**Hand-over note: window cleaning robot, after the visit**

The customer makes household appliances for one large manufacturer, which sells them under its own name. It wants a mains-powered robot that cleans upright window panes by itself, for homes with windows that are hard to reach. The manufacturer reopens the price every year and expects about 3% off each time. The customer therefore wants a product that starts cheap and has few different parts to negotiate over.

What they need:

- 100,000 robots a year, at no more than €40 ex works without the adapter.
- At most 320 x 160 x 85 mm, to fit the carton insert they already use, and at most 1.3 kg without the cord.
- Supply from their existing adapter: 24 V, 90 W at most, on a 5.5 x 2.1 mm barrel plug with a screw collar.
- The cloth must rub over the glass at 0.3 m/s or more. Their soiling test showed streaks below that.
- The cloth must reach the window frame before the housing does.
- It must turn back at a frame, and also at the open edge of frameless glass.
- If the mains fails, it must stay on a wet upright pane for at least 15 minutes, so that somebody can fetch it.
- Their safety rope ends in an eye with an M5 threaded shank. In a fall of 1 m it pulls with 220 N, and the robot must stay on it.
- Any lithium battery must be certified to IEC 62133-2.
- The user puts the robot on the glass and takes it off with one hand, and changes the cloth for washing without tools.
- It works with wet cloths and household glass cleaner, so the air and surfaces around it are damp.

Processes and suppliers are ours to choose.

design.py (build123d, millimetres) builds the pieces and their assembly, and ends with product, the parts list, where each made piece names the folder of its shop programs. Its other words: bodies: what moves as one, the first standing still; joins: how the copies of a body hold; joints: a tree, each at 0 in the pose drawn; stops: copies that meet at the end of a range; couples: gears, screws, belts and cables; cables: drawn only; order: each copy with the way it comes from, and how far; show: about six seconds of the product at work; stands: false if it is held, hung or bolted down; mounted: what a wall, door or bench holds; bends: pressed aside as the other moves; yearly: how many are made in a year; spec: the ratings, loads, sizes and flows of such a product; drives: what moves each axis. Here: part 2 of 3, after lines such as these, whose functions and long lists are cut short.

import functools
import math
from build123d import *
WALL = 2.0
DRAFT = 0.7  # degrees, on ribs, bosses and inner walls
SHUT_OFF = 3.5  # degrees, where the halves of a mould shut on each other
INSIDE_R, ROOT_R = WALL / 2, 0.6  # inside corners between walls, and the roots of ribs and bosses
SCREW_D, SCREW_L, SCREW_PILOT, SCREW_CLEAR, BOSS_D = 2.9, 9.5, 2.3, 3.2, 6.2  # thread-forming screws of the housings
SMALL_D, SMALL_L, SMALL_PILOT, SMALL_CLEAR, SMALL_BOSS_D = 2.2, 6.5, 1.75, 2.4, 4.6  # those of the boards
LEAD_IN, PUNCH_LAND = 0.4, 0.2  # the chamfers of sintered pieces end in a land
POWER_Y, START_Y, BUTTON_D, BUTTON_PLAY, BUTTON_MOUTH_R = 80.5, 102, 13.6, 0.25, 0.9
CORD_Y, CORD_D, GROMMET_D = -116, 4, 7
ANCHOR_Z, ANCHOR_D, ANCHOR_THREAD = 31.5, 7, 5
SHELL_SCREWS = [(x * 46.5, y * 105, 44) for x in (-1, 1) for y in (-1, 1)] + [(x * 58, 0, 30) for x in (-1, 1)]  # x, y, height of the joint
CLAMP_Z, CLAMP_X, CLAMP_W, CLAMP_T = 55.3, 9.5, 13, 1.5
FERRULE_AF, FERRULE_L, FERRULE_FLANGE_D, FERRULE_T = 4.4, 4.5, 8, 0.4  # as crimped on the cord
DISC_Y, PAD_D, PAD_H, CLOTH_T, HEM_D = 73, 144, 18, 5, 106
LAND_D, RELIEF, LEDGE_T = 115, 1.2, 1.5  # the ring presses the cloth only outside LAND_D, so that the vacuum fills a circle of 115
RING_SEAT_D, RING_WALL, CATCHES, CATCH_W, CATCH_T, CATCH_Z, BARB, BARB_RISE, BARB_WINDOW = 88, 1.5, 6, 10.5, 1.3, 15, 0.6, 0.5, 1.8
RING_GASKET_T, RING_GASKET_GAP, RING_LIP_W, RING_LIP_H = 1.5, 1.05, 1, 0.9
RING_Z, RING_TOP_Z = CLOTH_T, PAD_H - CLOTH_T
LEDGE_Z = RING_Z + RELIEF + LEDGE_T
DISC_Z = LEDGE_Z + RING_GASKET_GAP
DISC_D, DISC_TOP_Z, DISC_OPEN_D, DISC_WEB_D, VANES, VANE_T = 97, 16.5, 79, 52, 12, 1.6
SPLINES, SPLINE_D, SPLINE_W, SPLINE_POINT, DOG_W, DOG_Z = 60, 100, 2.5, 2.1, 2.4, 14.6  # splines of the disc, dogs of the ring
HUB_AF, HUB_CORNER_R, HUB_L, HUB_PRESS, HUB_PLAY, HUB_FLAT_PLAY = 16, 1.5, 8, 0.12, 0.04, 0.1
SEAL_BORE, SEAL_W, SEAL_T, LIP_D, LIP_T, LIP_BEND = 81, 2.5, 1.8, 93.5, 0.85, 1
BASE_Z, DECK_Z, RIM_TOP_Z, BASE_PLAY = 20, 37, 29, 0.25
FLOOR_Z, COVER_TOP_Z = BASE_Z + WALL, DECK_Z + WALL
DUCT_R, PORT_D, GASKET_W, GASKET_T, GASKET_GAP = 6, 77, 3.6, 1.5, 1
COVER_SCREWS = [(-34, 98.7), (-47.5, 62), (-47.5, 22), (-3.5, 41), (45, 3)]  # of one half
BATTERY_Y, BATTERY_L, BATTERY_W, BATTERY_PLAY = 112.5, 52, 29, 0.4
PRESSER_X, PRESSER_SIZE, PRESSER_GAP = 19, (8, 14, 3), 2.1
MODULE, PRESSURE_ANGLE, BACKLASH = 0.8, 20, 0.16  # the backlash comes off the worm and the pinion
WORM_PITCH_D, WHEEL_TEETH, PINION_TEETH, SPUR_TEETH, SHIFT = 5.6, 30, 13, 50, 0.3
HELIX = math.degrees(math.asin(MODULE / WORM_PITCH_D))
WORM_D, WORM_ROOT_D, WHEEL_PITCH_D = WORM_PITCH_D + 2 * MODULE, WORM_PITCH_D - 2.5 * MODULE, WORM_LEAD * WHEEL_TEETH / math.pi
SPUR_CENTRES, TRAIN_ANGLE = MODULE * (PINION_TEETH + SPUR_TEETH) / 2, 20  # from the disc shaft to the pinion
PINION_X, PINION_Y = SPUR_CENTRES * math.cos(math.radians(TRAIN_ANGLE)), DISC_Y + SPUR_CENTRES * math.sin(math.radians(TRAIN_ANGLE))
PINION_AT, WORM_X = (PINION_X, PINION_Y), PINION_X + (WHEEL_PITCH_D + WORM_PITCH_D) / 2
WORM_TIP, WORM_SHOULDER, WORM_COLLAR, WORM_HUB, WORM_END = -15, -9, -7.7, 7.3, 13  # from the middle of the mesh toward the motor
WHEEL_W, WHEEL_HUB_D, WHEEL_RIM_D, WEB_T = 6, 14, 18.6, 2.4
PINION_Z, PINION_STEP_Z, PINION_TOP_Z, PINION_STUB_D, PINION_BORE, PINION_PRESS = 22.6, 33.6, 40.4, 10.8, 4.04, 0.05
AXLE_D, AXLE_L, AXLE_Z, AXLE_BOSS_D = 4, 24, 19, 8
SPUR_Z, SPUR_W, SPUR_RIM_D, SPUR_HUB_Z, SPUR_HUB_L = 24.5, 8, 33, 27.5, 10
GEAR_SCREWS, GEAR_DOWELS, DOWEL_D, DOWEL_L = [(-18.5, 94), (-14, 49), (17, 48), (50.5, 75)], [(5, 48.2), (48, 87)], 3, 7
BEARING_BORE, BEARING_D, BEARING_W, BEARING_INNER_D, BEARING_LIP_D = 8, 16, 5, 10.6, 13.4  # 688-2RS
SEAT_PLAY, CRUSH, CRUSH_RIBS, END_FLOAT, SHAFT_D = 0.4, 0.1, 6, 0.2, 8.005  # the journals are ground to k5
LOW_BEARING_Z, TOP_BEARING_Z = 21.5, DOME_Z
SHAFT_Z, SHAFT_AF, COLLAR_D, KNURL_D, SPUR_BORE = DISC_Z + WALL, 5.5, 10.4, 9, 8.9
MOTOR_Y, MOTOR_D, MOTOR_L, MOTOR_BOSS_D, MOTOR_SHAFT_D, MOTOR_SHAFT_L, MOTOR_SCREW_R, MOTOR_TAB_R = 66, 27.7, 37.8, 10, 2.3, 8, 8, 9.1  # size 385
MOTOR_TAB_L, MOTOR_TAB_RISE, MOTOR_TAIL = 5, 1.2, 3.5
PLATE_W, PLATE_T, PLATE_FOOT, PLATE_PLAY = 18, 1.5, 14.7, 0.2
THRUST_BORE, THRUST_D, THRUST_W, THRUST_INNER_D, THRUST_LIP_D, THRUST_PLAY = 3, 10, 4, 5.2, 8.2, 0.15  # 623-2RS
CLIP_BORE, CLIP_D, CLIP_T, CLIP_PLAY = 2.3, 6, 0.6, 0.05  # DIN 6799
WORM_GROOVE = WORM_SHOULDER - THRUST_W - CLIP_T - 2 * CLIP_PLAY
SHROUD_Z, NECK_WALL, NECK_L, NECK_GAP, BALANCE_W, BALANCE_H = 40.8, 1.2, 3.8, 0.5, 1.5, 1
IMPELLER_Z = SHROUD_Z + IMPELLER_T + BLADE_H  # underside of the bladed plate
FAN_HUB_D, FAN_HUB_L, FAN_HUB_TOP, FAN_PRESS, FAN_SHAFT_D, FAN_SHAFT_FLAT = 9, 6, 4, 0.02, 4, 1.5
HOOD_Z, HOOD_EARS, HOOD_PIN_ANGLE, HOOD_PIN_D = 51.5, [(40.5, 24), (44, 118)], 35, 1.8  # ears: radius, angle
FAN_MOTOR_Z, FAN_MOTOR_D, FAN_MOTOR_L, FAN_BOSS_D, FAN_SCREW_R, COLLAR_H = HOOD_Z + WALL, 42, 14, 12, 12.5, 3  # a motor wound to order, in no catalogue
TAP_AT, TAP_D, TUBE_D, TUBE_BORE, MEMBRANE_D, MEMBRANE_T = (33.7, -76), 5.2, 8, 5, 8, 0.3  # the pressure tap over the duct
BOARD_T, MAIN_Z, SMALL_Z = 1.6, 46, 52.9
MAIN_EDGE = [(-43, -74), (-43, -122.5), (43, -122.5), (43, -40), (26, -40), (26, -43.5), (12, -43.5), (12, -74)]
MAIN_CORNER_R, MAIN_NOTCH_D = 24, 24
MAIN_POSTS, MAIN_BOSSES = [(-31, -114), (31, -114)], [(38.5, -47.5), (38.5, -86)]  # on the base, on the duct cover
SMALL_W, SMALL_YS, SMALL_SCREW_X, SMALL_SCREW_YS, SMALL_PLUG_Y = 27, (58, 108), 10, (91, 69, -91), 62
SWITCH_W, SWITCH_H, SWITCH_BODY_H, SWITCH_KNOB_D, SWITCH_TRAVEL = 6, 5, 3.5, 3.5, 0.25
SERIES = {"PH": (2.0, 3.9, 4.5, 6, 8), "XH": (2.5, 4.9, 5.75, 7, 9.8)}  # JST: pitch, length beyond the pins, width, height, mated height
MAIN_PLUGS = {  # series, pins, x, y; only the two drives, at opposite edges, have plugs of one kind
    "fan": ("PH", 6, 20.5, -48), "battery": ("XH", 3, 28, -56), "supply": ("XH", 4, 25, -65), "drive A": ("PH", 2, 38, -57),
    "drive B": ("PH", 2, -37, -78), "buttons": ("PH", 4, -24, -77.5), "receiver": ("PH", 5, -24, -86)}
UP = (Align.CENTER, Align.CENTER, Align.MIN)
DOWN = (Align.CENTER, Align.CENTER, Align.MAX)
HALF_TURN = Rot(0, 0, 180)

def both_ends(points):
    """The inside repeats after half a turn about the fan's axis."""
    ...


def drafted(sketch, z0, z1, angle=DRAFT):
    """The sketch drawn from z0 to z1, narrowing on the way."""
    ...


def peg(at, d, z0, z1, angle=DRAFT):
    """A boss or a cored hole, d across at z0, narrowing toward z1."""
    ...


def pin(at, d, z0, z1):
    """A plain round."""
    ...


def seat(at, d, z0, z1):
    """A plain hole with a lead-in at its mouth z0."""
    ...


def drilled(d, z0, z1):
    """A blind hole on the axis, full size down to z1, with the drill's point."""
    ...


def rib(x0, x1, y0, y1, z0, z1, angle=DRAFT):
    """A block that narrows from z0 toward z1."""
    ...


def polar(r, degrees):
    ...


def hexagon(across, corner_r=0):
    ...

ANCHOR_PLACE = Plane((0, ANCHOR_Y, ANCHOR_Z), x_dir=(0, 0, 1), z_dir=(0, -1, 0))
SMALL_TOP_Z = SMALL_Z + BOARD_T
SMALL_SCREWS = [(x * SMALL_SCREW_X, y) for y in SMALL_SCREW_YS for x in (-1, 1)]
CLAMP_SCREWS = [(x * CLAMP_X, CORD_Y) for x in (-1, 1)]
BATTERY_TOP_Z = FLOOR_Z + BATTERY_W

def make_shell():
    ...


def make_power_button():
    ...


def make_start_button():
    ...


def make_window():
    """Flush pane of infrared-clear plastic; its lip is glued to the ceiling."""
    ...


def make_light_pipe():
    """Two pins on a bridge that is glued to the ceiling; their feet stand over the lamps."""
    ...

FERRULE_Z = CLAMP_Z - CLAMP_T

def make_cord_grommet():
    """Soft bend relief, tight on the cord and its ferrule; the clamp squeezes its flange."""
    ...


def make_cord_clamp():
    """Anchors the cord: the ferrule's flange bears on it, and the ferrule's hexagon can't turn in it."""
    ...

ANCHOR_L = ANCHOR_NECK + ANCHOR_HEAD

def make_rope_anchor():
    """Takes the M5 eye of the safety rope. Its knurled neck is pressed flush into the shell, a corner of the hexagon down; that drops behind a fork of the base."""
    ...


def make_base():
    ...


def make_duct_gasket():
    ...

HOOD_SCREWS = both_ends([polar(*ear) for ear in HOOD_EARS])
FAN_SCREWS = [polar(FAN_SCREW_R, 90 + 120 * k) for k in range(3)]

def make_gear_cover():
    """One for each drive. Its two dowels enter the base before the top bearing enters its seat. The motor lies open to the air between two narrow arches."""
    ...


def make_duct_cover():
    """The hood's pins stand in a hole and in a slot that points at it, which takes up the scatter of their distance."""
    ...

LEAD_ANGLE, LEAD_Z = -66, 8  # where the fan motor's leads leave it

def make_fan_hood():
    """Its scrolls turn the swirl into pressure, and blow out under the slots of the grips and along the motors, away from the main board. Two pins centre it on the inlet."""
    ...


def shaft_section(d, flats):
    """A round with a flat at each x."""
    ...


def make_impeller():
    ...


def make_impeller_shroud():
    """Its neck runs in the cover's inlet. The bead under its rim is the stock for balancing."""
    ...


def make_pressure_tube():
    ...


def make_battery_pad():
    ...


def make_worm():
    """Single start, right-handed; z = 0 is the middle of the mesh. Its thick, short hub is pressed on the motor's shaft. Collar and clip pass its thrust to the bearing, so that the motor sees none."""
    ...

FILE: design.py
def gear_outline(teeth, pitch_d, shift=0, thin=0):
    """Involute teeth with round roots, one of them on +x."""
    pitch_r, angle, step = pitch_d / 2, math.radians(PRESSURE_ANGLE), 360 / teeth
    base_r, root_r, tip_r = pitch_r * math.cos(angle), pitch_r + (shift - 1.25) * MODULE, pitch_r + (shift + 1) * MODULE
    involute = lambda a: math.tan(a) - a
    thick = math.pi * pitch_r / teeth + 2 * shift * MODULE * math.tan(angle) - thin
    half = lambda r: math.degrees(thick / pitch_d + involute(angle) - involute(math.acos(base_r / r)))
    foot_r = max(base_r, root_r + 0.3 * MODULE)
    radii, edges = (foot_r, (foot_r + tip_r) / 2, tip_r), []
    for middle in (k * step for k in range(teeth)):
        rise, fall = ([polar(r, middle + way * half(r)) for r in radii[::-way]] for way in (-1, 1))
        edges += [Edge.make_three_point_arc(*rise), Edge.make_line(rise[-1], fall[0]), Edge.make_three_point_arc(*fall),
                  Edge.make_three_point_arc(fall[-1], polar(root_r, middle + step / 2), polar(foot_r, middle + step - half(foot_r)))]
    return Face(Wire(edges))


def pinion_outline(thin=0, stub_d=0):
    with BuildSketch() as outline:
        add(gear_outline(PINION_TEETH, MODULE * PINION_TEETH, SHIFT, BACKLASH + thin))
        if stub_d:
            Circle(stub_d / 2, mode=Mode.INTERSECT)
    return outline.sketch


def make_pinion():
    """Oil-filled, it runs on a fixed axle. Its teeth go on as a stub spline, on which the worm wheel is pressed down to the step."""
    with BuildPart() as pinion:
        extrude(Pos(0, 0, PINION_Z) * pinion_outline(), amount=PINION_STEP_Z - PINION_Z)
        extrude(Pos(0, 0, PINION_STEP_Z) * pinion_outline(0, PINION_STUB_D), amount=PINION_TOP_Z - PINION_STEP_Z)
        add(pin((0, 0), PINION_BORE, PINION_Z, PINION_TOP_Z), mode=Mode.SUBTRACT)
        add([peg((0, 0), PINION_BORE + 2 * (LEAD_IN + PUNCH_LAND), z, z + way * LEAD_IN, 45) for z, way in ((PINION_Z, 1), (PINION_TOP_Z, -1))], mode=Mode.SUBTRACT)
    return pinion.part


def wheel_body(rim):
    """Web and splined hub of the worm wheel, inside a rim with or without its teeth."""
    hub_z, top_z = PINION_STEP_Z - DECK_Z, PINION_TOP_Z - DECK_Z
    with BuildPart() as wheel:
        add(rim)
        add([peg((0, 0), WHEEL_RIM_D, side * WHEEL_W / 2, side * WEB_T / 2, 2) for side in (-1, 1)], mode=Mode.SUBTRACT)
        add([peg((0, 0), WHEEL_HUB_D, 0, z) for z in (hub_z, top_z)])
        extrude(pinion_outline(PINION_PRESS, PINION_STUB_D - PINION_PRESS), amount=WHEEL_W, both=True, mode=Mode.SUBTRACT)
        add(peg((0, 0), PINION_STUB_D + 0.3, hub_z, hub_z + 1.3, 45), mode=Mode.SUBTRACT)
    return wheel.part


def make_worm_wheel():
    """Right-handed helical teeth, at the worm's lead angle; z = 0 is their middle."""
    twist = math.degrees(WHEEL_W * math.tan(math.radians(HELIX)) / (WHEEL_PITCH_D / 2))
    foot = Pos(0, 0, -WHEEL_W / 2) * Rot(0, 0, -twist / 2) * gear_outline(WHEEL_TEETH, WHEEL_PITCH_D)
    return wheel_body(Solid.extrude_linear_with_rotation(foot, (0, 0, -WHEEL_W / 2), (0, 0, WHEEL_W), twist))


def make_disc_wheel():
    web_top = SPUR_HUB_Z + WEB_T
    with BuildPart() as wheel:
        extrude(Pos(0, 0, SPUR_Z) * gear_outline(SPUR_TEETH, MODULE * SPUR_TEETH, -SHIFT), amount=SPUR_W)
        add([peg((0, 0), SPUR_RIM_D, SPUR_Z, SPUR_HUB_Z, 2), peg((0, 0), SPUR_RIM_D, SPUR_Z + SPUR_W, web_top, 2)], mode=Mode.SUBTRACT)
        add(peg((0, 0), WHEEL_HUB_D, web_top, SPUR_HUB_Z + SPUR_HUB_L))
        fillet([e for e in wheel.edges().filter_by(GeomType.CIRCLE) if e.is_closed and SPUR_HUB_Z - 0.1 < e.center().Z < web_top + 0.1], 0.8)
        add(seat((0, 0), SPUR_BORE, SPUR_HUB_Z, SPUR_HUB_Z + SPUR_HUB_L), mode=Mode.SUBTRACT)
    return wheel.part


def make_pinion_axle():
    with BuildPart() as axle:
        Cylinder(AXLE_D / 2, AXLE_L, align=UP)
        chamfer(axle.edges().filter_by(GeomType.CIRCLE), 0.3)
    return axle.part


SHAFT_TOP_Z, SHAFT_THREAD_L, HUB_TOP_Z = TOP_BEARING_Z + BEARING_W, 8, SHAFT_Z + HUB_L


def make_disc_shaft():
    """Two flats drive the disc's hub; the wheel is pressed over a knurl, down to the collar."""
    with BuildPart() as shaft:
        add(pin((0, 0), SHAFT_D, SHAFT_Z, SHAFT_TOP_Z))
        add(pin((0, 0), KNURL_D, SPUR_HUB_Z, TOP_BEARING_Z))
        rims = shaft.edges().filter_by(GeomType.CIRCLE).group_by(Axis.Z)
        chamfer(rims[0] + rims[-1], LEAD_IN)
        add(pin((0, 0), COLLAR_D, LOW_BEARING_Z + BEARING_W, SPUR_HUB_Z))
        with Locations(*[(side * (SHAFT_AF + BEARING_BORE) / 2, 0, HUB_TOP_Z) for side in (-1, 1)]):
            Box(BEARING_BORE, BEARING_BORE, HUB_TOP_Z, align=DOWN, mode=Mode.SUBTRACT)
        add([pin((0, 0), 3, SHAFT_Z, SHAFT_Z + SHAFT_THREAD_L), drilled(2.5, SHAFT_Z, SHAFT_Z + SHAFT_THREAD_L + 1.5)], mode=Mode.SUBTRACT)  # M3
    return shaft.part


PLATE_HOLES = [(MOTOR_BOSS_D + 0.1, 0), (2.8, -MOTOR_SCREW_R), (2.8, MOTOR_SCREW_R)]


def make_motor_plate():
    """Screwed to the motor's face, it drops into a slot of the base: its square foot (+x) takes the torque."""
    with BuildPart() as plate:
        with BuildSketch() as outline:
            with Locations((PLATE_FOOT, 0)):
                Rectangle(PLATE_FOOT + MOTOR_D / 2 - 1, PLATE_W, align=(Align.MAX, Align.CENTER))
            fillet(outline.vertices().group_by(Axis.X)[-1], 1)
            fillet(outline.vertices().group_by(Axis.X)[0], 7)
            for d, x in PLATE_HOLES:
                with Locations((x, 0)):
                    Circle(d / 2, mode=Mode.SUBTRACT)
        extrude(amount=PLATE_T)
    return plate.part


def hub_bore(grow):
    return shaft_section(SHAFT_D + HUB_PLAY + 2 * grow, [side * ((SHAFT_AF + HUB_FLAT_PLAY) / 2 + grow) for side in (-1, 1)])


def make_disc_hub():
    """Takes the shaft's flats in steel, and passes the torque to the disc on a hexagon twice as wide."""
    with BuildPart() as hub:
        extrude(hexagon(HUB_AF, HUB_CORNER_R), amount=HUB_L)
        extrude(hub_bore(0), amount=HUB_L, mode=Mode.SUBTRACT)
        for z0, z1 in ((0, LEAD_IN), (HUB_L, HUB_L - LEAD_IN)):
            add(drafted(hub_bore(LEAD_IN + PUNCH_LAND), z0, z1, 45), mode=Mode.SUBTRACT)
    return hub.part


def pointed(r0, r1, width, foot_z, point_z, ramp=0):
    """A spline or dog on +x. Its pointed end steers it past its mates; ramp draws that end in toward r0."""
    way = math.copysign(1, point_z - foot_z)
    neck_z, slim = point_z - way * SPLINE_POINT, (abs(point_z - foot_z) - SPLINE_POINT) * math.tan(math.radians(DRAFT))
    with BuildPart() as tooth:
        with BuildSketch(Plane.YZ.offset(r0 - 1)):
            half = [(width / 2, foot_z), (width / 2 - slim, neck_z), (0.15, point_z)]
            Polygon(*half, *[(-y, z) for y, z in half[::-1]], align=None)
        extrude(amount=r1 - r0 + 2, dir=(1, 0, 0))
        with BuildSketch(Plane.XZ):
            Polygon((r0, foot_z), (r1, foot_z), (r1 - slim, neck_z), (r1 - slim - ramp, point_z), (r0 + 2 * slim, point_z), align=None)
        extrude(amount=width, both=True, mode=Mode.INTERSECT)
    return tooth.part


def make_disc():
    """Air rises between the vanes, outside a closed web; the seal's lip runs on the top face. The ring's barbs catch over the splines at any angle, and its dogs lie between them."""
    under_z = DISC_TOP_Z - WALL
    with BuildPart() as disc:
        add(peg((0, 0), DISC_D, DISC_TOP_Z, DISC_Z))
        add(peg((0, 0), DISC_D - 2 * WALL - 0.4, DISC_Z, under_z), mode=Mode.SUBTRACT)
        add(pin((0, 0), DISC_OPEN_D, DISC_Z, DISC_TOP_Z), mode=Mode.SUBTRACT)
        add(peg((0, 0), DISC_WEB_D, DISC_TOP_Z, DISC_Z))
        add(peg((0, 0), DISC_WEB_D - 2 * VANE_T - 0.2, DISC_Z, under_z), mode=Mode.SUBTRACT)
        vane = rib(HUB_AF / 2, DISC_D / 2 - WALL + 0.4, -VANE_T / 2 - 0.1, VANE_T / 2 + 0.1, DISC_TOP_Z, DISC_Z)
        add([Rot(0, 0, (k + 0.5) * 360 / VANES) * vane for k in range(VANES)])
        add(drafted(hexagon(HUB_AF + 2 * WALL, HUB_CORNER_R + WALL), DISC_TOP_Z, DISC_Z))
        opening = disc.edges().filter_by(GeomType.CIRCLE).filter_by(lambda e: abs(e.radius - DISC_OPEN_D / 2) < 0.01)
        fillet(disc.edges().filter_by_position(Axis.Z, DISC_Z + 0.1, DISC_TOP_Z - 0.1) - opening, INSIDE_R)
        socket = ((DISC_TOP_Z, LEAD_IN), (DISC_TOP_Z - LEAD_IN, 0), (SHAFT_Z, -HUB_PRESS / 2))  # tight toward its floor
        loft([Pos(0, 0, z) * hexagon(HUB_AF + 2 * grow, HUB_CORNER_R + grow) for z, grow in socket], ruled=True, mode=Mode.SUBTRACT)
        add(pin((0, 0), SCREW_CLEAR, DISC_Z, SHAFT_Z), mode=Mode.SUBTRACT)
        spline = pointed(DISC_D / 2 - 0.8, SPLINE_D / 2, SPLINE_W, CATCH_Z, DISC_Z, (SPLINE_D - DISC_D) / 2 + 0.2)
        add([Rot(0, 0, k * 360 / SPLINES) * spline for k in range(SPLINES)])
    return disc.part


RING_BORE, DOG_R = SPLINE_D + 0.2, DISC_D / 2 + 0.25
DOG_ANGLES = [(k + 0.5) * 360 / CATCHES + 180 / SPLINES for k in range(CATCHES)]


def catch_sectors():
    """The catches and their windows have the same leaning sides."""
    sector = rib(RING_BORE / 2 - 4, RING_BORE / 2 + 4, -CATCH_W / 2, CATCH_W / 2, RING_Z, PAD_H + 1, SHUT_OFF)
    return Part([Rot(0, 0, k * 360 / CATCHES) * sector for k in range(CATCHES)])


def make_cloth_ring():
    """Stretches the cloth, and presses it on the glass with a narrow land. Six flared catches snap over the disc's splines and let go on ramps, six dogs take the torque,
    and the lip stops the vanes when the gasket is squeezed enough."""
    bore, outer, edge_r, lip_r, lip_z = RING_BORE / 2, PAD_D / 2 - CLOTH_T, (RING_TOP_Z - RING_Z) / 2, RING_SEAT_D / 2 + RING_LIP_W, LEDGE_Z + RING_LIP_H
    relief_z, tip_z = RING_Z + RELIEF, CATCH_Z + 2.8
    with BuildPart() as catches:
        with BuildSketch(Plane.XZ):
            Polygon((bore - BARB, relief_z), (bore + CATCH_T + 0.15, relief_z), (bore + CATCH_T - 0.05, tip_z), (bore + 0.7, tip_z), (bore - BARB, CATCH_Z + 0.7), align=None)
        revolve(axis=Axis.Z)
        add(catch_sectors(), mode=Mode.INTERSECT)
    with BuildPart() as ring:
        with BuildSketch(Plane.XZ):
            with Locations((0, PAD_H / 2)):
                SlotOverall(2 * outer, 2 * edge_r)
            Polygon((-outer, 0), (LAND_D / 2, 0), (LAND_D / 2, RING_Z), (LAND_D / 2 - RELIEF, relief_z), (RING_SEAT_D / 2, relief_z), (RING_SEAT_D / 2, lip_z), (lip_r, lip_z), (lip_r, LEDGE_Z),
                    (bore, LEDGE_Z), (bore + 0.07, RING_TOP_Z - 1), (bore + 0.7, RING_TOP_Z), (bore + 0.7, PAD_H), (-outer, PAD_H), align=None, mode=Mode.SUBTRACT)
            Polygon((bore + RING_WALL + 0.2, LEDGE_Z), (outer - 2.8, LEDGE_Z), (outer - 2.4, PAD_H), (bore + RING_WALL, PAD_H), align=None, mode=Mode.SUBTRACT)
        revolve(axis=Axis.Z)
        web = rib(bore + 1, outer - 2, -0.7, 0.7, LEDGE_Z, RING_TOP_Z - 0.7)
        add([Rot(0, 0, (k + 0.5) * 360 / (2 * CATCHES)) * web for k in range(2 * CATCHES)])
        dog = pointed(DOG_R, bore + 1.1, DOG_W, LEDGE_Z, DOG_Z)
        add([Rot(0, 0, angle) * dog for angle in DOG_ANGLES])
        gap = rib(bore - 2, bore + 3, -CATCH_W / 2 - 1.3, CATCH_W / 2 + 1.3, PAD_H, LEDGE_Z)
        add([Rot(0, 0, k * 360 / CATCHES) * gap for k in range(CATCHES)], mode=Mode.SUBTRACT)
        add(catches.part)
        add(barb_windows(), mode=Mode.SUBTRACT)
    return ring.part


def barb_windows():
    """Openings under the barbs, through which the mould forms their ramps. Their backs and sides lean, since steel shuts on steel there."""
    bore, ramp_z = RING_BORE / 2, CATCH_Z - 0.1
    top_z, inner_r = ramp_z + BARB_RISE + 0.1, bore - BARB_WINDOW
    with BuildPart() as windows:
        with BuildSketch(Plane.XZ):
            Polygon((inner_r, RING_Z), (bore + 0.1, RING_Z), (bore, ramp_z), (bore - 1.2 * BARB, top_z),
                    (inner_r + (top_z - RING_Z) * math.tan(math.radians(SHUT_OFF)), top_z), align=None)
        revolve(axis=Axis.Z)
        add(catch_sectors(), mode=Mode.INTERSECT)
    return list(windows.solids())


def cloth_room(top_z):
    """Half of the section inside the cloth: the ring, and the opening in the hem up to top_z."""
    with BuildSketch() as room:
        with Locations((0, PAD_H / 2)):
            SlotOverall(PAD_D - 2 * CLOTH_T, PAD_H - 2 * CLOTH_T)
            Rectangle(HEM_D, top_z - PAD_H / 2, align=UP[1:])
        fillet([v for v in room.vertices() if abs(v.X) < HEM_D / 2 + 0.1 and abs(v.Y - RING_TOP_Z) < 0.1], CLOTH_T + 1)
        split(bisect_by=Plane.YZ)
    return room.sketch


def make_cloth():
    """Microfibre bonnet, as thick as its pile."""
    with BuildPart() as cloth:
        with BuildSketch(Plane.XZ):
            with Locations((0, PAD_H / 2)):
                SlotOverall(PAD_D, PAD_H)
            split(bisect_by=Plane.YZ)
            add(cloth_room(2 * PAD_H), mode=Mode.SUBTRACT)
        revolve(axis=Axis.Z)
    return cloth.part


def make_ring_gasket():
    """Squeezed into the ring's bore, it seals the disc's skirt and covers the windows in the ledge."""
    with BuildPart() as gasket:
        with BuildSketch():
            Circle(RING_BORE / 2 + 0.25)
            Circle(RING_SEAT_D / 2 + RING_LIP_W + 0.1, mode=Mode.SUBTRACT)
            with PolarLocations(DOG_R, CATCHES, DOG_ANGLES[0]):
                Rectangle(CATCH_W, DOG_W + 0.6, align=(Align.MIN, Align.CENTER), mode=Mode.SUBTRACT)
        extrude(amount=RING_GASKET_T)
    return gasket.part


def make_disc_seal():
    """Greased lip seal, drawn free: the disc bends its lip up by LIP_BEND, and the outside air presses it on. It follows twice the scatter of the disc's height with about 4 N."""
    bore, back, foot_z = SEAL_BORE / 2, SEAL_BORE / 2 + SEAL_W, BASE_Z - SEAL_T
    root, tip = Vector(back - 0.6, foot_z), Vector(LIP_D / 2, DISC_TOP_Z - LIP_BEND)
    thick = (tip - root).normalized().rotate(Axis.Z, 90) * LIP_T
    with BuildPart() as seal:
        with BuildSketch(Plane.XZ):
            Polygon((bore, foot_z), root, tip, tip + thick, root + thick, (back, BASE_Z), (bore, BASE_Z), align=None)
        revolve(axis=Axis.Z)
    return seal.part


# ================================================================ boards
def make_main_board():
    with BuildPart() as board:
        with BuildSketch() as outline:
            Polygon(*MAIN_EDGE, align=None)
            fillet(outline.vertices().group_by(Axis.Y)[0], MAIN_CORNER_R)
            with Locations((0, MAIN_EDGE[0][1])):
                Circle(MAIN_NOTCH_D / 2, mode=Mode.SUBTRACT)
            fillet([v for v in outline.vertices() if v.Y > MAIN_EDGE[0][1] + (0.1 if v.X > 0 else -0.1)], 0.9)
            with Locations(*MAIN_POSTS, *MAIN_BOSSES):
                Circle(SMALL_CLEAR / 2, mode=Mode.SUBTRACT)
        extrude(amount=BOARD_T)
    return board.part


def small_board(side):
    with BuildPart() as board:
        with BuildSketch():
            with Locations((0, side * sum(SMALL_YS) / 2)):
                RectangleRounded(SMALL_W, SMALL_YS[1] - SMALL_YS[0], 2)
            with Locations(*[at for at in SMALL_SCREWS if at[1] * side > 0]):
                Circle(SMALL_CLEAR / 2, mode=Mode.SUBTRACT)
        extrude(amount=BOARD_T)
    return board.part


def make_button_board():
    return small_board(1)


def make_receiver_board():
    return small_board(-1)


# ================================================================ bought parts
def make_drive_motor():
    """Face on z = 0, shaft toward +z. Its terminals are bent flat after soldering. The shaft's tail stands out behind, and is backed while the worm is pressed on."""
    with BuildPart() as motor:
        Cylinder(MOTOR_D / 2, MOTOR_L - 5.5, align=DOWN)
        fillet(motor.faces().sort_by(Axis.Z)[-1].edges(), 0.9)
        add([pin((0, 0), MOTOR_D - 1, -MOTOR_L, -5), pin((0, 0), MOTOR_BOSS_D, -MOTOR_L - 2.5, 2)])
        with Locations((0, 0, -MOTOR_L)):
            with PolarLocations(MOTOR_TAB_R, 2):
                Box(0.4, 2.8, MOTOR_TAB_RISE, align=DOWN)
        with Locations((0, 0, -MOTOR_L - MOTOR_TAB_RISE)):
            with PolarLocations(MOTOR_TAB_R, 2):
                Box(MOTOR_TAB_L - MOTOR_TAB_RISE, 2.8, 0.4, align=(Align.MIN, Align.CENTER, Align.MIN))
        add([pin((0, 0), MOTOR_SHAFT_D + 0.04, -MOTOR_L - MOTOR_TAIL, 2), *[pin((side * MOTOR_SCREW_R, 0), 2.5, -6, 0) for side in (-1, 1)]], mode=Mode.SUBTRACT)
    return motor.part


def make_drive_motor_shaft():
    with BuildPart() as shaft:
        add(pin((0, 0), MOTOR_SHAFT_D, -MOTOR_L - MOTOR_TAIL, MOTOR_SHAFT_L))
        chamfer(shaft.edges().group_by(Axis.Z)[-1], 0.2)
    return shaft.part


FAN_SEAT_Z = IMPELLER_Z + FAN_HUB_TOP - FAN_MOTOR_Z  # the shaft's shoulder, from the motor's face
FAN_THREAD_Z = (FAN_SEAT_Z - FAN_HUB_L + 0.4, FAN_SEAT_Z - FAN_HUB_L - 6)


def make_fan_motor():
    """Face on z = 0, shaft toward -z."""
    with BuildPart() as motor:
        Cylinder(FAN_MOTOR_D / 2, FAN_MOTOR_L - 1, align=UP)
        fillet(motor.edges().filter_by(GeomType.CIRCLE), 1)
        add(pin((0, 0), FAN_BOSS_D, -WALL, FAN_MOTOR_L))
        with Locations((0, 0, FAN_MOTOR_L - 1)):
            with PolarLocations(13.5, 6):
                Cylinder(3, 4, mode=Mode.SUBTRACT)  # cooling holes
        with Locations(Rot(0, 0, LEAD_ANGLE) * Pos(FAN_MOTOR_D / 2, 0, LEAD_Z)):
            Box(2, 11, 3)  # lead outlet
        add([pin((0, 0), 6.04, -WALL, FAN_MOTOR_L - 2), *[pin(at, 3, 0, 4) for at in FAN_SCREWS]], mode=Mode.SUBTRACT)
    return motor.part


def make_fan_motor_rotor():
    with BuildPart() as rotor:
        add(pin((0, 0), FAN_SHAFT_D, FAN_THREAD_Z[1], FAN_SEAT_Z))
        chamfer(rotor.edges().group_by(Axis.Z)[0], LEAD_IN)
        with Locations((FAN_SHAFT_FLAT, 0, 0)):
            Box(FAN_SHAFT_D, FAN_SHAFT_D, -FAN_THREAD_Z[1], align=(Align.MIN, Align.CENTER, Align.MAX), mode=Mode.SUBTRACT)
        add(pin((0, 0), 6, FAN_SEAT_Z, FAN_MOTOR_L - 2.1))
    return rotor.part


def inner_ring(bore, outside, width):
    with BuildPart() as ring:
        Cylinder(outside / 2, width, align=UP)
        Cylinder(bore / 2, width, align=UP, mode=Mode.SUBTRACT)
    return ring.part


def outer_ring(inner_d, land_d, outside, width):
    """With its balls and seals, which lie below its faces."""
    with BuildPart() as ring:
        add(inner_ring(inner_d + 0.1, outside, width))
        add([pin((0, 0), land_d, 0, 0.3), pin((0, 0), land_d, width - 0.3, width)], mode=Mode.SUBTRACT)
    return ring.part


def make_bearing_outer():
    return outer_ring(BEARING_INNER_D, BEARING_LIP_D, BEARING_D, BEARING_W)


def make_bearing_inner():
    return inner_ring(BEARING_BORE, BEARING_INNER_D, BEARING_W)


def make_worm_bearing_outer():
    return outer_ring(THRUST_INNER_D, THRUST_LIP_D, THRUST_D, THRUST_W)


def make_worm_bearing_inner():
    return inner_ring(THRUST_BORE, THRUST_INNER_D, THRUST_W)


def make_worm_clip():
    with BuildPart() as clip:
        with BuildSketch():
            Circle(CLIP_D / 2)
            Circle(CLIP_BORE / 2, mode=Mode.SUBTRACT)
            Rectangle(CLIP_D, 0.85 * CLIP_BORE, align=(Align.MIN, Align.CENTER), mode=Mode.SUBTRACT)
        extrude(amount=CLIP_T)
    return clip.part


def make_battery():
    """Four 14500 cells and their protection board in a shrink sleeve."""
    with BuildPart() as battery:
        with BuildSketch(Plane.YZ):
            RectangleRounded(BATTERY_W, BATTERY_W, BATTERY_W / 4)
        extrude(amount=BATTERY_L / 2, both=True)
        fillet([e for f in battery.faces().filter_by(Axis.X) for e in f.edges()], 1)
    return battery.part


def make_switch():
    with BuildPart() as body:
        Box(SWITCH_W, SWITCH_W, SWITCH_BODY_H, align=UP)
        with GridLocations(SWITCH_W + 1.5, 4.5, 2, 2):
            Box(1.5, 0.7, 0.3, align=UP)
        add(pin((0, 0), SWITCH_KNOB_D + 0.2, SWITCH_BODY_H - 1.3, SWITCH_BODY_H), mode=Mode.SUBTRACT)
    return body.part


def make_switch_knob():
    with BuildPart() as knob:
        add(pin((0, 0), SWITCH_KNOB_D, SWITCH_BODY_H - 1.3 + SWITCH_TRAVEL, SWITCH_H))
        chamfer(knob.edges().group_by(Axis.Z)[-1], 0.15)
    return knob.part


def make_socket(series, pins):
    """JST top-entry header; the slot in its wall keys the plug."""
    pitch, extra, wide, high, _ = SERIES[series]
    long = pitch * (pins - 1) + extra
    with BuildPart() as socket:
        Box(long, wide, high, align=UP)
        with Locations((0, 0, 1.8)):
            Box(long - 1.2, wide - 1.2, high, align=UP, mode=Mode.SUBTRACT)
        with Locations((0, -wide / 2, 1.8)):
            Box(pitch, 2, high, align=UP, mode=Mode.SUBTRACT)
    return socket.part


def make_plug(series, pins):
    pitch, extra, wide, high, mated = SERIES[series]
    long = pitch * (pins - 1) + extra
    with BuildPart() as plug:
        with Locations((0, 0, 1.8)):
            Box(long - 1.16, wide - 1.2, mated - 1.8, align=UP)  # a friction lock
        with Locations((0, 0.6 - wide / 2, 1.8)):
            Box(pitch, 1.2, mated - 1.8, align=UP)
        with Locations((0, 0, mated)):
            Box(long, wide - 1.2, 0.8, align=DOWN)
    return plug.part


INLET_L, INLET_PLUG_D, INLET_GRIP_D, INLET_RELIEF_L, INLET_COLLAR_L = 46, 14, 11, 16, 10


def make_cord_connector():
    """Moulded inline socket for a 5.5 x 2.1 barrel plug, with a ribbed relief, a ribbed grip and a screw collar; the cord leaves at z = 0."""
    collar_z = INLET_L - INLET_COLLAR_L
    with BuildPart() as connector:
        add([peg((0, 0), 9, INLET_RELIEF_L, 0, 5), pin((0, 0), INLET_GRIP_D, INLET_RELIEF_L, collar_z), pin((0, 0), INLET_PLUG_D, collar_z, INLET_L)])
        for z in range(3, INLET_RELIEF_L, 3):
            with Locations((0, 0, z)):
                Torus(3.3 + z * 0.09, 0.7, mode=Mode.SUBTRACT)
        for z in range(INLET_RELIEF_L + 5, collar_z - 1, 2):
            with Locations((0, 0, z)):
                Torus(INLET_GRIP_D / 2 + 0.1, 0.5, mode=Mode.SUBTRACT)
        add(pin((0, 0), 5.7, collar_z, INLET_L), mode=Mode.SUBTRACT)
        add(pin((0, 0), 2, collar_z, INLET_L - 1))
    return connector.part


def make_cord_ferrule():
    """Flanged sleeve, crimped to a hexagon that bites into the cord's jacket."""
    with BuildPart() as ferrule:
        extrude(hexagon(FERRULE_AF), amount=FERRULE_L)
        Cylinder(FERRULE_FLANGE_D / 2, FERRULE_T, align=DOWN)
        add(seat((0, 0), FERRULE_AF - 2 * FERRULE_T, -FERRULE_T, FERRULE_L), mode=Mode.SUBTRACT)
    return ferrule.part


def make_tap_membrane():
    with BuildPart() as membrane:
        Cylinder(MEMBRANE_D / 2, MEMBRANE_T, align=DOWN)
    return membrane.part


def make_screw(d, length, head_d, head_h, point):
    """Pan head with a cross recess."""
    with BuildPart() as screw:
        Cylinder(head_d / 2, head_h, align=UP)
        fillet(screw.edges().group_by(Axis.Z)[-1], head_h * 0.45)
        with Locations((0, 0, head_h)):
            Box(head_d * 0.5, d * 0.22, head_h * 0.6, align=DOWN, mode=Mode.SUBTRACT)
            Box(d * 0.22, head_d * 0.5, head_h * 0.6, align=DOWN, mode=Mode.SUBTRACT)
        add([pin((0, 0), d, point - length, 0), peg((0, 0), d, point - length, -length, 26 if point > 1 else 45)])
    return screw.part


def make_impeller_nut():
    with BuildPart() as nut:
        with BuildSketch():
            RegularPolygon(3.5, 6, major_radius=False)
        extrude(amount=3.2)
        Cylinder(3.3, 5, align=UP)
        Cylinder(FAN_SHAFT_D / 2, 5, align=UP, mode=Mode.SUBTRACT)
    return nut.part


# ================================================================ wiring
MAIN_TOP_Z = MAIN_Z + BOARD_T
LANE_Z = FAN_MOTOR_Z + 4  # the long leads lie over the motors and the hood
INLET_PLACE = Plane((27, -173, INLET_PLUG_D / 2), z_dir=(0.6, -0.8, 0))


def wire(d, colour, corners):
    """A lead along straight runs, with a bend of a little over three diameters at each corner."""
    corners = [Vector(c) for c in corners]
    ways = [(b - a).normalized() for a, b in zip(corners, corners[1:])]
    through = [(corners[0], ways[0])]
    for corner, before, after in zip(corners[1:], ways, ways[1:]):
        reach = 3.3 * d * math.tan(math.radians(before.get_angle(after)) / 2)
        through += [(corner - before * reach, before), (corner + after * reach, after)]
    through.append((corners[-1], ways[-1]))
    return {"d": d, "finish": f"{colour} plastic", "through": [["chassis", [round(v, 2) for v in p], [round(v, 3) for v in way]] for p, way in through]}


def loom(d, colours, pitch, corners):
    """Leads side by side, which keep their pitch round the corners as seen from above."""
    runs = [Vector(b[0] - a[0], b[1] - a[1]) for a, b in zip(corners, corners[1:])]
    level = [k for k, run in enumerate(runs) if run.length]
    sides = [runs[min(level, key=lambda j: abs(j - k))].normalized().rotate(Axis.Z, 90) for k in range(len(runs))]
    mitres = [(a + b) / (1 + a.dot(b)) for a, b in zip(sides[:1] + sides, sides + sides[-1:])]
    return [wire(d, colour, [Vector(corner) + mitre * pitch * (k - (len(colours) - 1) / 2) for corner, mitre in zip(corners, mitres)]) for k, colour in enumerate(colours)]


def into(name, rise, shift=0):
    """The last two corners of a lead that drops into a plug of the main board."""
    series, _, x, y = MAIN_PLUGS[name]
    top = MAIN_TOP_Z + SERIES[series][-1]
    return [(x + shift, y, top + rise), (x + shift, y, top)]

def wiring():
    """The three leads from the shell lie in loops, long enough to plug them in while the shell stands on its side, beside the base at +x."""
    tab_y, tab_r, plug_z = MOTOR_Y - MOTOR_L - MOTOR_TAB_RISE, MOTOR_TAB_R + 2.5, SMALL_TOP_Z + SERIES["PH"][-1]
    outlet = lambda r: (*polar(FAN_MOTOR_D / 2 + r, LEAD_ANGLE), FAN_MOTOR_Z + LEAD_Z)
    before = lambda name, run, rise: (MAIN_PLUGS[name][2], MAIN_PLUGS[name][3] + run, into(name, rise)[0][2])
    leads = loom(1.3, ("red", "white", "black"), 2.5, [(20, BATTERY_Y - BATTERY_W / 2 + 0.5, 46), (20, 92, 47), (20, 72, LANE_Z), (28, 30, LANE_Z), (28, -25, LANE_Z), (31, -42, 63), before("battery", 7, 5.6), *into("battery", 5.6)])
    leads += loom(1.0, ("yellow", "yellow", "blue", "blue", "green", "green"), 2, [outlet(1), outlet(9), before("fan", 8, 6), *into("fan", 6)])
    leads += loom(1.0, ("white",) * 4, 2, [(0, SMALL_PLUG_Y, plug_z), (0, SMALL_PLUG_Y, plug_z + 4.3), (0, 46, plug_z + 4), (-21, 46, 60), (-21, 91, 54), (-36, 91, 54), (-36, 45, 55), (-28, 22, LANE_Z),
                                           (-28, -52, LANE_Z), before("buttons", 10, 4.5), *into("buttons", 4.5)])
    leads += loom(1.0, ("white",) * 5, 2, [(0, -SMALL_PLUG_Y, plug_z), (0, -SMALL_PLUG_Y, plug_z + 4), (0, 0, 69.5), (-19, 0, 69.5), (-19, -50, 65.5), before("receiver", 18, 7.5), *into("receiver", 6.5)])
    for side, colour, rise in ((1, "red", [(WORM_X + 1.4, tab_y, DECK_Z - tab_r), (WORM_X + 8, tab_y - 0.5, DECK_Z - 5), (WORM_X + 8, tab_y - 0.5, DECK_Z + 10), (WORM_X - 2, tab_y - 0.5, LANE_Z + 1)]),
                               (-1, "black", [(WORM_X - 1, tab_y, DECK_Z + tab_r), (WORM_X - 4, tab_y - 0.5, LANE_Z + 1)])):
        leads.append(wire(1.2, colour, [*rise, (36 + side, -38, LANE_Z + 1), *into("drive A", 5, side)]))
        leads.append(wire(1.2, colour, [*[(-x, -y, z) for x, y, z in rise], *into("drive B", 5, -side)]))
    for pin_x, side, layer in ((-3.75, -1, 1), (-1.25, -1, -1), (1.25, 1, 1), (3.75, 1, -1)):  # the cord's four cores, two a pole
        x, y, z = -0.7 * layer, CORD_Y + 0.7 * side, 50.5 + 0.7 * layer
        leads.append(wire(1.3, "red" if side < 0 else "black", [(x, y, CLAMP_Z + 2), (x, y, z), (-16, y + 6, z + 0.3), (-36 + 0.7 * side, y + 8, z + 2), (-36 + 0.7 * side, -96 - 0.7 * side, z + 2), (-19, -99 - 0.7 * side, z + 0.3),
                                                                (24 + 0.7 * side, -99 - 0.7 * side, z + 0.3), (25 + pin_x, -80, 62.5), *into("supply", 5.6, pin_x)]))
    cord = [((0, CORD_Y, CLAMP_Z + 2), (0, 0, 1)), ((0, CORD_Y - 0.7, 61.5), (0, -0.35, 1)), ((0.5, CORD_Y - 11, 68), (0.1, -1, -0.05)), ((4.5, -141, 53), (0.2, -0.45, -0.87)),
            ((12, -154.5, 22), (0.25, -0.42, -0.87)), (tuple(INLET_PLACE.origin), tuple(INLET_PLACE.z_dir))]
    return [{"d": CORD_D, "finish": "#d6d6d6 plastic", "through": [["chassis", list(p), list(way)] for p, way in cord]}, *leads]  # the cord is 5 m long; only its two ends are drawn


ENDS = [Location(), HALF_TURN]  # A under the buttons, B at the cord
DISCS = [end * Pos(0, DISC_Y) for end in ENDS]
PINIONS = [end * Pos(*PINION_AT) * Rot(0, 0, TRAIN_ANGLE + 180) for end in ENDS]  # a tooth toward the disc shaft
WORMS = [end * Location(Plane((WORM_X, PINION_Y, DECK_Z), x_dir=(0, 0, -1), z_dir=(0, -1, 0))) for end in ENDS]  # z toward the motor
SPUR_PHASE, WORM_PHASE = TRAIN_ANGLE + 180 / SPUR_TEETH, ((TRAIN_ANGLE + 180) * WHEEL_TEETH + 180) % 360  # each tooth stands in a gap
MOTOR_FACE, FLIP = PINION_Y - MOTOR_Y, Rot(180, 0, 0)
PLUG_PLACES = [(series, pins, Pos(x, y, MAIN_TOP_Z)) for series, pins, x, y in MAIN_PLUGS.values()]
PLUG_PLACES += [(*MAIN_PLUGS[name][:2], Pos(0, y, SMALL_TOP_Z)) for name, y in (("buttons", SMALL_PLUG_Y), ("receiver", -SMALL_PLUG_Y))]


def fitted(make, series, pins):
    part = make(series, pins)
    return [place * part for s, n, place in PLUG_PLACES if (s, n) == (series, pins)]


if __name__ == "__main__":
    cloth, ring, disc, seal, shaft, wheel, worm = make_cloth(), make_cloth_ring(), make_disc(), make_disc_seal(), make_disc_shaft(), make_worm_wheel(), make_worm()
    pinion, axle, spur, hub, gear_cover = make_pinion(), make_pinion_axle(), make_disc_wheel(), make_disc_hub(), make_gear_cover()
    motor, motor_shaft, plate, gasket = make_drive_motor(), make_drive_motor_shaft(), make_motor_plate(), make_ring_gasket()
    worm_outer, worm_inner, clip = make_worm_bearing_outer(), make_worm_bearing_inner(), make_worm_clip()
    outer, inner, pad, switch, knob = make_bearing_outer(), make_bearing_inner(), make_battery_pad(), make_switch(), make_switch_knob()
    housing_screw, board_screw = make_screw(SCREW_D, SCREW_L, 5.5, 2.4, 2.3), make_screw(SMALL_D, SMALL_L, 4.2, 1.8, 1.75)
    motor_screw, fan_screw, disc_screw = make_screw(2.5, 4, 5, 2.1, 0.3), make_screw(3, 5, 5.6, 2.4, 0.35), make_screw(3, 8, 5.6, 2.4, 0.35)
    assembly = Compound(children=[
        Location() * make_base(),  # Base-1
        Location() * make_shell(),  # Shell-1
        Location() * make_power_button(),  # Power button-1
        Location() * make_start_button(),  # Start button-1
        Location() * make_window(),  # Window-1
        Location() * make_light_pipe(),  # Light pipe-1
        Location() * make_cord_grommet(),  # Cord grommet-1
        Pos(0, CORD_Y, CLAMP_Z - CLAMP_T) * make_cord_clamp(),  # Cord clamp-1
        Pos(0, CORD_Y, FERRULE_Z) * make_cord_ferrule(),  # Cord ferrule-1
        Location(INLET_PLACE) * make_cord_connector(),  # Cord connector-1
        Location(ANCHOR_PLACE) * make_rope_anchor(),  # Rope anchor-1
        Pos(0, 0, DECK_Z - GASKET_T) * make_duct_gasket(),  # Duct gasket-1
        Location() * make_duct_cover(),  # Duct cover-1
        *[end * gear_cover for end in ENDS],  # Gear cover
        Location() * make_fan_hood(),  # Fan hood-1
        Pos(0, 0, FAN_MOTOR_Z) * make_fan_motor(),  # Fan motor-1
        Pos(0, 0, FAN_MOTOR_Z) * make_fan_motor_rotor(),  # Fan rotor-1
        Pos(0, 0, IMPELLER_Z) * make_impeller(),  # Impeller-1
        Pos(0, 0, SHROUD_Z) * make_impeller_shroud(),  # Impeller shroud-1
        Pos(0, 0, IMPELLER_Z + FAN_HUB_TOP - FAN_HUB_L) * FLIP * make_impeller_nut(),  # Impeller nut-1
        Pos(*TAP_AT, COVER_TOP_Z) * make_pressure_tube(),  # Pressure tube-1
        Pos(*TAP_AT, DECK_Z) * make_tap_membrane(),  # Tap membrane-1
        Pos(0, BATTERY_Y, FLOOR_Z + BATTERY_W / 2) * make_battery(),  # Battery-1
        *[Pos(x, BATTERY_Y, BATTERY_TOP_Z) * pad for x in (-PRESSER_X, PRESSER_X)],  # Battery pad
        Pos(0, 0, MAIN_Z) * make_main_board(),  # Main board-1
        Pos(0, 0, SMALL_Z) * make_button_board(),  # Button board-1
        Pos(0, 0, SMALL_Z) * make_receiver_board(),  # Receiver board-1
        *[Pos(0, y, SMALL_TOP_Z) * switch for y in (POWER_Y, START_Y)],  # Switch
        *[Pos(0, y, SMALL_TOP_Z) * knob for y in (POWER_Y, START_Y)],  # Switch knob
        *fitted(make_socket, "PH", 2),  # PH2 socket
        *fitted(make_socket, "PH", 4),  # PH4 socket
        *fitted(make_socket, "PH", 5),  # PH5 socket
        *fitted(make_socket, "PH", 6),  # PH6 socket
        *fitted(make_socket, "XH", 3),  # XH3 socket
        *fitted(make_socket, "XH", 4),  # XH4 socket
        *fitted(make_plug, "PH", 2),  # PH2 plug
        *fitted(make_plug, "PH", 4),  # PH4 plug
        *fitted(make_plug, "PH", 5),  # PH5 plug
        *fitted(make_plug, "PH", 6),  # PH6 plug
        *fitted(make_plug, "XH", 3),  # XH3 plug
        *fitted(make_plug, "XH", 4),  # XH4 plug
        *[at * Pos(0, 0, MOTOR_FACE) * FLIP * motor for at in WORMS],  # Drive motor
        *[at * Pos(0, 0, MOTOR_FACE) * FLIP * motor_shaft for at in WORMS],  # Drive rotor
        *[at * Pos(0, 0, MOTOR_FACE - PLATE_T) * plate for at in WORMS],  # Motor plate
        *[at * Rot(0, 0, WORM_PHASE) * worm for at in WORMS],  # Worm
        *[at * Pos(0, 0, WORM_SHOULDER - THRUST_W) * worm_outer for at in WORMS],  # Worm bearing outer ring
        *[at * Pos(0, 0, WORM_SHOULDER - THRUST_W) * worm_inner for at in WORMS],  # Worm bearing inner ring
        *[at * Pos(0, 0, WORM_GROOVE + CLIP_PLAY) * clip for at in WORMS],  # Worm clip
        *[at * Pos(0, 0, AXLE_Z) * axle for at in PINIONS],  # Pinion axle
        *[at * pinion for at in PINIONS],  # Pinion
        *[at * Pos(0, 0, DECK_Z) * wheel for at in PINIONS],  # Worm wheel
        *[at * shaft for at in DISCS],  # Disc shaft
        *[at * Rot(0, 0, SPUR_PHASE) * spur for at in DISCS],  # Disc wheel
        *[at * Pos(0, 0, z) * outer for at in DISCS for z in (LOW_BEARING_Z, TOP_BEARING_Z)],  # Bearing outer ring
        *[at * Pos(0, 0, z) * inner for at in DISCS for z in (LOW_BEARING_Z, TOP_BEARING_Z)],  # Bearing inner ring
        *[at * seal for at in DISCS],  # Disc seal
        *[at * Pos(0, 0, SHAFT_Z) * hub for at in DISCS],  # Disc hub
        *[at * disc for at in DISCS],  # Disc
        *[at * ring for at in DISCS],  # Cloth ring
        *[at * Pos(0, 0, LEDGE_Z) * gasket for at in DISCS],  # Ring gasket
        *[at * cloth for at in DISCS],  # Cloth
        *[at * Pos(0, 0, SHAFT_Z - WALL) * FLIP * disc_screw for at in DISCS],  # Disc screw
        *[at * Pos(x, 0, MOTOR_FACE - PLATE_T) * FLIP * motor_screw for at in WORMS for x in (-MOTOR_SCREW_R, MOTOR_SCREW_R)],  # Motor screw
        *[Pos(*at, HOOD_Z) * FLIP * fan_screw for at in FAN_SCREWS],  # Fan screw
        *[Pos(*at, COVER_TOP_Z) * housing_screw for at in both_ends(COVER_SCREWS)],  # Cover screw
        *[Pos(*at, COVER_TOP_Z) * housing_screw for at in both_ends(GEAR_SCREWS)],  # Gear cover screw
        *[Pos(*at, FAN_MOTOR_Z) * housing_screw for at in HOOD_SCREWS],  # Hood screw
        *[Pos(x, y, z - WALL) * FLIP * housing_screw for x, y, z in SHELL_SCREWS],  # Shell screw
        *[Pos(*at, MAIN_TOP_Z) * board_screw for at in MAIN_POSTS + MAIN_BOSSES],  # Main board screw
        *[Pos(*at, SMALL_Z) * FLIP * board_screw for at in SMALL_SCREWS],  # Small board screw
        *[Pos(*at, CLAMP_Z - CLAMP_T) * FLIP * board_screw for at in CLAMP_SCREWS],  # Clamp screw
    ])


def made(name, material, finish, **more):
    return {name: {"folder": name.lower().replace(" ", "_"), "material": material, "finish": finish, **more}}


def bought(name, sold_as, material, finish, grams, **more):
    return {name: {"bought": sold_as, "material": material, "finish": finish, "grams": grams, **more}}


def tapped(d, pitch, start, end, male=False):
    return {"male": male, "d": d, "pitch": pitch, "from": list(start), "to": list(end)}


def copies(name, last, first=1):
    return [f"{name}-{k}" for k in range(first, last + 1)]


def put(names, way, travel):
    return {"put": names if isinstance(names, list) else [names], "from": list(way), "travel": travel}


ABOVE, BELOW = (0, 0, 1), (0, 0, -1)
WHITE, BLACK = "#f2f2f2 plastic", "black plastic"
DRIVE_MOTOR = "small brushed DC motor 385, 24 V, 9000 rpm, 0.048 N m and 2 A at stall, shaft 8 long with a tail"
FAN_MOTOR = "flat brushless DC motor 42 x 14, 24 V 65 W, 1750 KV, 4 poles, sensorless, two ball bearings"
SWITCH = "tactile switch 6 x 6 x 5, surface mount, 3.5 N"
PLUG_KINDS = {"PH2": 2, "PH4": 2, "PH5": 2, "PH6": 1, "XH3": 1, "XH4": 1}
SOCKET_BOARD = {"PH4 socket-2": "Button board-1", "PH5 socket-2": "Receiver board-1"}
SOCKETS = [c for kind, count in PLUG_KINDS.items() for c in copies(f"{kind} socket", count)]
MAIN_SOCKETS = [c for c in SOCKETS if c not in SOCKET_BOARD]
plug_of = lambda socket: socket.replace("socket", "plug")
SIDES = (("A", 1, 1), ("B", 2, -1))  # name, copy, sign of y


def drive_steps(n, sign):
    """Worm and wheel are meshed in a nest and lowered together. Both meshes get PTFE-filled gear grease before the cover goes on."""
    outward = (0, sign, 0)
    return [
        put([f"Bearing outer ring-{2 * n - 1}", f"Bearing inner ring-{2 * n - 1}"], ABOVE, 25), put(f"Pinion axle-{n}", ABOVE, 25),
        {"group": f"shaft {n}", "steps": [{"put": [f"Disc shaft-{n}"]}, put(f"Disc wheel-{n}", ABOVE, 25), put([f"Bearing outer ring-{2 * n}", f"Bearing inner ring-{2 * n}"], ABOVE, 10)]},
        put(f"@shaft {n}", ABOVE, 40),
        {"group": f"pinion {n}", "steps": [{"put": [f"Pinion-{n}"]}, put(f"Worm wheel-{n}", ABOVE, 12)]},
        {"group": f"motor {n}", "steps": [{"put": [f"Drive motor-{n}", f"Drive rotor-{n}"]}, put(f"Motor plate-{n}", outward, 16), put(copies("Motor screw", 2 * n, 2 * n - 1), outward, 10),
                                          put(f"Worm-{n}", outward, 14), put([f"Worm bearing outer ring-{n}", f"Worm bearing inner ring-{n}"], outward, 8), put(f"Worm clip-{n}", ABOVE, 6)]},
        {"group": f"mesh {n}", "steps": [{"put": [f"@motor {n}"]}, put(f"@pinion {n}", (-sign, 0, 0), 10)]},
        put(f"@mesh {n}", ABOVE, 35), put(f"Gear cover-{n}", ABOVE, 25)]


def pad_steps(n):
    return [{"group": f"disc {n}", "steps": [{"put": [f"Disc-{n}"]}, put(f"Disc hub-{n}", ABOVE, 12)]}, put(f"@disc {n}", BELOW, 15), put(f"Disc screw-{n}", BELOW, 15),
            {"group": f"pad {n}", "steps": [{"put": [f"Cloth ring-{n}"]}, put(f"Ring gasket-{n}", ABOVE, 15), put(f"Cloth-{n}", BELOW, 20)]}, put(f"@pad {n}", BELOW, 20)]


def fitted_by(steps):
    return [c for step in steps for c in (fitted_by(step["steps"]) if "group" in step else step["put"]) if not c.startswith("@")]


ORDER = [
    {"put": ["Base-1"]},
    *drive_steps(1, 1), *drive_steps(2, -1), put(copies("Gear cover screw", 2 * len(GEAR_SCREWS)), ABOVE, 25),
    {"group": "cover", "steps": [{"put": ["Duct cover-1"]}, put(["Duct gasket-1", "Tap membrane-1"], BELOW, 10), put("Pressure tube-1", ABOVE, 10)]},
    put("@cover", ABOVE, 25), put(copies("Cover screw", 2 * len(COVER_SCREWS)), ABOVE, 25),
    {"group": "impeller", "steps": [{"put": ["Impeller-1"]}, put("Impeller shroud-1", BELOW, 10)]},
    {"group": "fan", "steps": [{"put": ["Fan hood-1"]}, put(["Fan motor-1", "Fan rotor-1"], ABOVE, 25), put(copies("Fan screw", 3), BELOW, 20),
                               put("@impeller", BELOW, 15), put("Impeller nut-1", BELOW, 12)]},
    # The impeller is balanced on its own motor to G6.3 (0.04 g mm), from below, by milling the bead of its shroud.
    put("@fan", ABOVE, 25), put(copies("Hood screw", 4), ABOVE, 25),
    {"group": "main board", "steps": [{"put": ["Main board-1"]}, put(MAIN_SOCKETS, ABOVE, 10)]},
    put("@main board", ABOVE, 20), put(copies("Main board screw", len(MAIN_POSTS + MAIN_BOSSES)), ABOVE, 20),
    put("Battery-1", ABOVE, 35), put(copies("Battery pad", 2), ABOVE, 10), put([plug_of(s) for s in MAIN_SOCKETS], ABOVE, 15),
    {"group": "button board", "steps": [{"put": ["Button board-1"]}, put(["Switch-1", "Switch knob-1"], ABOVE, 10), put(["Switch-2", "Switch knob-2"], ABOVE, 10),
                                        put("PH4 socket-2", ABOVE, 10), put("PH4 plug-2", ABOVE, 10)]},
    {"group": "receiver board", "steps": [{"put": ["Receiver board-1"]}, put("PH5 socket-2", ABOVE, 10), put("PH5 plug-2", ABOVE, 10)]},
    {"group": "shell", "steps": [
        {"put": ["Shell-1"]}, put(["Power button-1", "Start button-1", "Window-1", "Light pipe-1", "Cord grommet-1"], BELOW, 50), put("Cord clamp-1", BELOW, 40),
        put(copies("Clamp screw", 2), BELOW, 40), put("Cord ferrule-1", BELOW, 40),
        put("@button board", BELOW, 45), put("@receiver board", BELOW, 45), put(copies("Small board screw", len(SMALL_SCREWS)), BELOW, 40),
        {"put": ["Rope anchor-1"], "path": [[0, 6, 0], [0, 0, -20]]}]},
    put("@shell", ABOVE, 55), put(copies("Shell screw", len(SHELL_SCREWS)), BELOW, 40), put("Cord connector-1", ABOVE, 20),
    put(copies("Disc seal", 2), BELOW, 15), *pad_steps(1), *pad_steps(2),
]
MOVING = {
    **{f"disc {end}": [f"{name}-{n}" for name in ("Disc shaft", "Disc wheel", "Disc hub", "Disc", "Cloth ring", "Ring gasket", "Cloth", "Disc screw")] + copies("Bearing inner ring", 2 * n, 2 * n - 1) for end, n, _ in SIDES},
    **{f"pinion {end}": [f"Pinion-{n}", f"Worm wheel-{n}"] for end, n, _ in SIDES},
    **{f"worm {end}": [f"Worm-{n}", f"Drive rotor-{n}", f"Worm bearing inner ring-{n}", f"Worm clip-{n}"] for end, n, _ in SIDES},
    "fan": ["Fan rotor-1", "Impeller-1", "Impeller shroud-1", "Impeller nut-1"],
    "power button": ["Power button-1", "Switch knob-1"],
    "start button": ["Start button-1", "Switch knob-2"],
}

product = {
    "name": "Twin-disc window cleaning robot",
    "yearly": 100000,
    "pieces": {
        **made("Shell", "ABS", WHITE), **made("Power button", "ABS", WHITE), **made("Start button", "ABS", WHITE), **made("Window", "PC", "#303032 plastic"),
        **made("Light pipe", "PC", "#8c8c8c plastic"), **made("Cord grommet", "TPE", "#d6d6d6 plastic"), **made("Cord clamp", "galvanised steel DX51D", "zinc steel"),
        **made("Rope anchor", "brass C360", "nickel", threads=[tapped(ANCHOR_THREAD, 0.8, (0, 0, 0), (0, 0, -ANCHOR_L))]),
        **made("Base", "ABS", WHITE), **made("Duct cover", "ABS", BLACK), **made("Gear cover", "ABS", BLACK), **made("Duct gasket", "foam", "dark grey foam"), **made("Fan hood", "PA6-GF30", BLACK),
        **made("Impeller", "PA6-GF30", "grey plastic"), **made("Impeller shroud", "PA6-GF30", "grey plastic"),
        **made("Pressure tube", "silicone", "white rubber"), **made("Battery pad", "foam", "dark grey foam"),
        **made("Main board", "FR4", "green"), **made("Button board", "FR4", "green"), **made("Receiver board", "FR4", "green"),
        **made("Motor plate", "galvanised steel DX51D", "zinc steel"), **made("Worm", "brass C360", "brass"), **made("Worm wheel", "acetal (POM)", "white plastic"),
        **made("Pinion", "sintered steel", "steel"), **made("Disc wheel", "acetal (POM)", "white plastic"), **made("Disc hub", "sintered stainless steel", "stainless steel"),
        **made("Disc shaft", "stainless steel 303", "stainless steel", threads=[tapped(3, 0.5, (0, 0, SHAFT_Z), (0, 0, SHAFT_Z + SHAFT_THREAD_L))]),
        **made("Disc seal", "rubber NBR", "black rubber"), **made("Disc", "ABS", "dark grey plastic"), **made("Cloth ring", "PP", "dark grey plastic"), **made("Cloth", "fabric", "#686868 fabric"),
        **made("Ring gasket", "foam", "dark grey foam"),
        **bought("Drive motor", DRIVE_MOTOR, "steel", "zinc steel", 73.5, threads=[tapped(2.5, 0.45, (x, 0, 0), (x, 0, -3)) for x in (-MOTOR_SCREW_R, MOTOR_SCREW_R)]),
        **bought("Drive rotor", DRIVE_MOTOR, "steel", "steel", 2),
        **bought("Fan motor", FAN_MOTOR, "steel", "zinc steel", 90, threads=[tapped(3, 0.5, (*at, 0), (*at, 4)) for at in FAN_SCREWS]),
        **bought("Fan rotor", FAN_MOTOR, "steel", "steel", 4, threads=[tapped(FAN_SHAFT_D, 0.7, (0, 0, FAN_THREAD_Z[0]), (0, 0, FAN_THREAD_Z[1]), True)]),
        **bought("Battery", "lithium-ion battery pack 4S 14500, 14.8 V 650 mAh, with protection board and thermistor", "lithium cells", "#1659c7 plastic", 85),
        **bought("Switch", SWITCH, "PA6", BLACK, 0.25), **bought("Switch knob", SWITCH, "POM", "grey plastic", 0.03),
        **bought("Cord connector", "moulded inline DC socket 5.5 x 2.1 with screw collar, 24 V 5 A", "PVC", "#d6d6d6 plastic", 8),
        **bought("Cord ferrule", "flanged crimp ferrule for a 4 mm cord", "brass", "brass", 0.4),
        **bought("Tap membrane", "self-adhesive vent 8 mm, polyester fleece with an ePTFE skin, passes air and stops water", "PET", "white plastic", 0.02),
        **{name: entry for kind in PLUG_KINDS for part, what in (("socket", "header"), ("plug", "crimp plug")) for name, entry in
           bought(f"{kind} {part}", f"JST {kind[:2]} {what}, {kind[2]} pins, {'2' if kind[0] == 'P' else '3'} A a pin", "PA66", "#eee8d5 plastic", 0.3).items()},
        # All bearings have rubber seals; the lower ones of the discs keep the vacuum from the gears.
        "Bearing outer ring": {"bought": "BEARING 688"}, "Bearing inner ring": {"bought": "BEARING 688"},
        "Worm bearing outer ring": {"bought": "BEARING 623"}, "Worm bearing inner ring": {"bought": "BEARING 623"}, "Worm clip": {"bought": "DIN6799 2.3"},
        "Impeller nut": {"bought": "ISO10511 M4"}, "Pinion axle": {"bought": "ISO2338 4x24"},
        # The machine screws come with a patch of thread lock.
        "Disc screw": {"bought": "ISO7045 M3x8"}, "Fan screw": {"bought": "ISO7045 M3x5"}, "Motor screw": {"bought": "ISO7045 M2.5x4"},
        **{name: {"bought": "TAPPING 2.9x9.5"} for name in ("Cover screw", "Gear cover screw", "Hood screw", "Shell screw")},
        **{name: {"bought": "TAPPING 2.2x6.5"} for name in ("Main board screw", "Small board screw", "Clamp screw")},
    },
    "stands": False, "mounted": ["Cloth-1"],
    "bodies": {**MOVING, "chassis": [c for c in fitted_by(ORDER) if not any(c in body for body in MOVING.values())]},
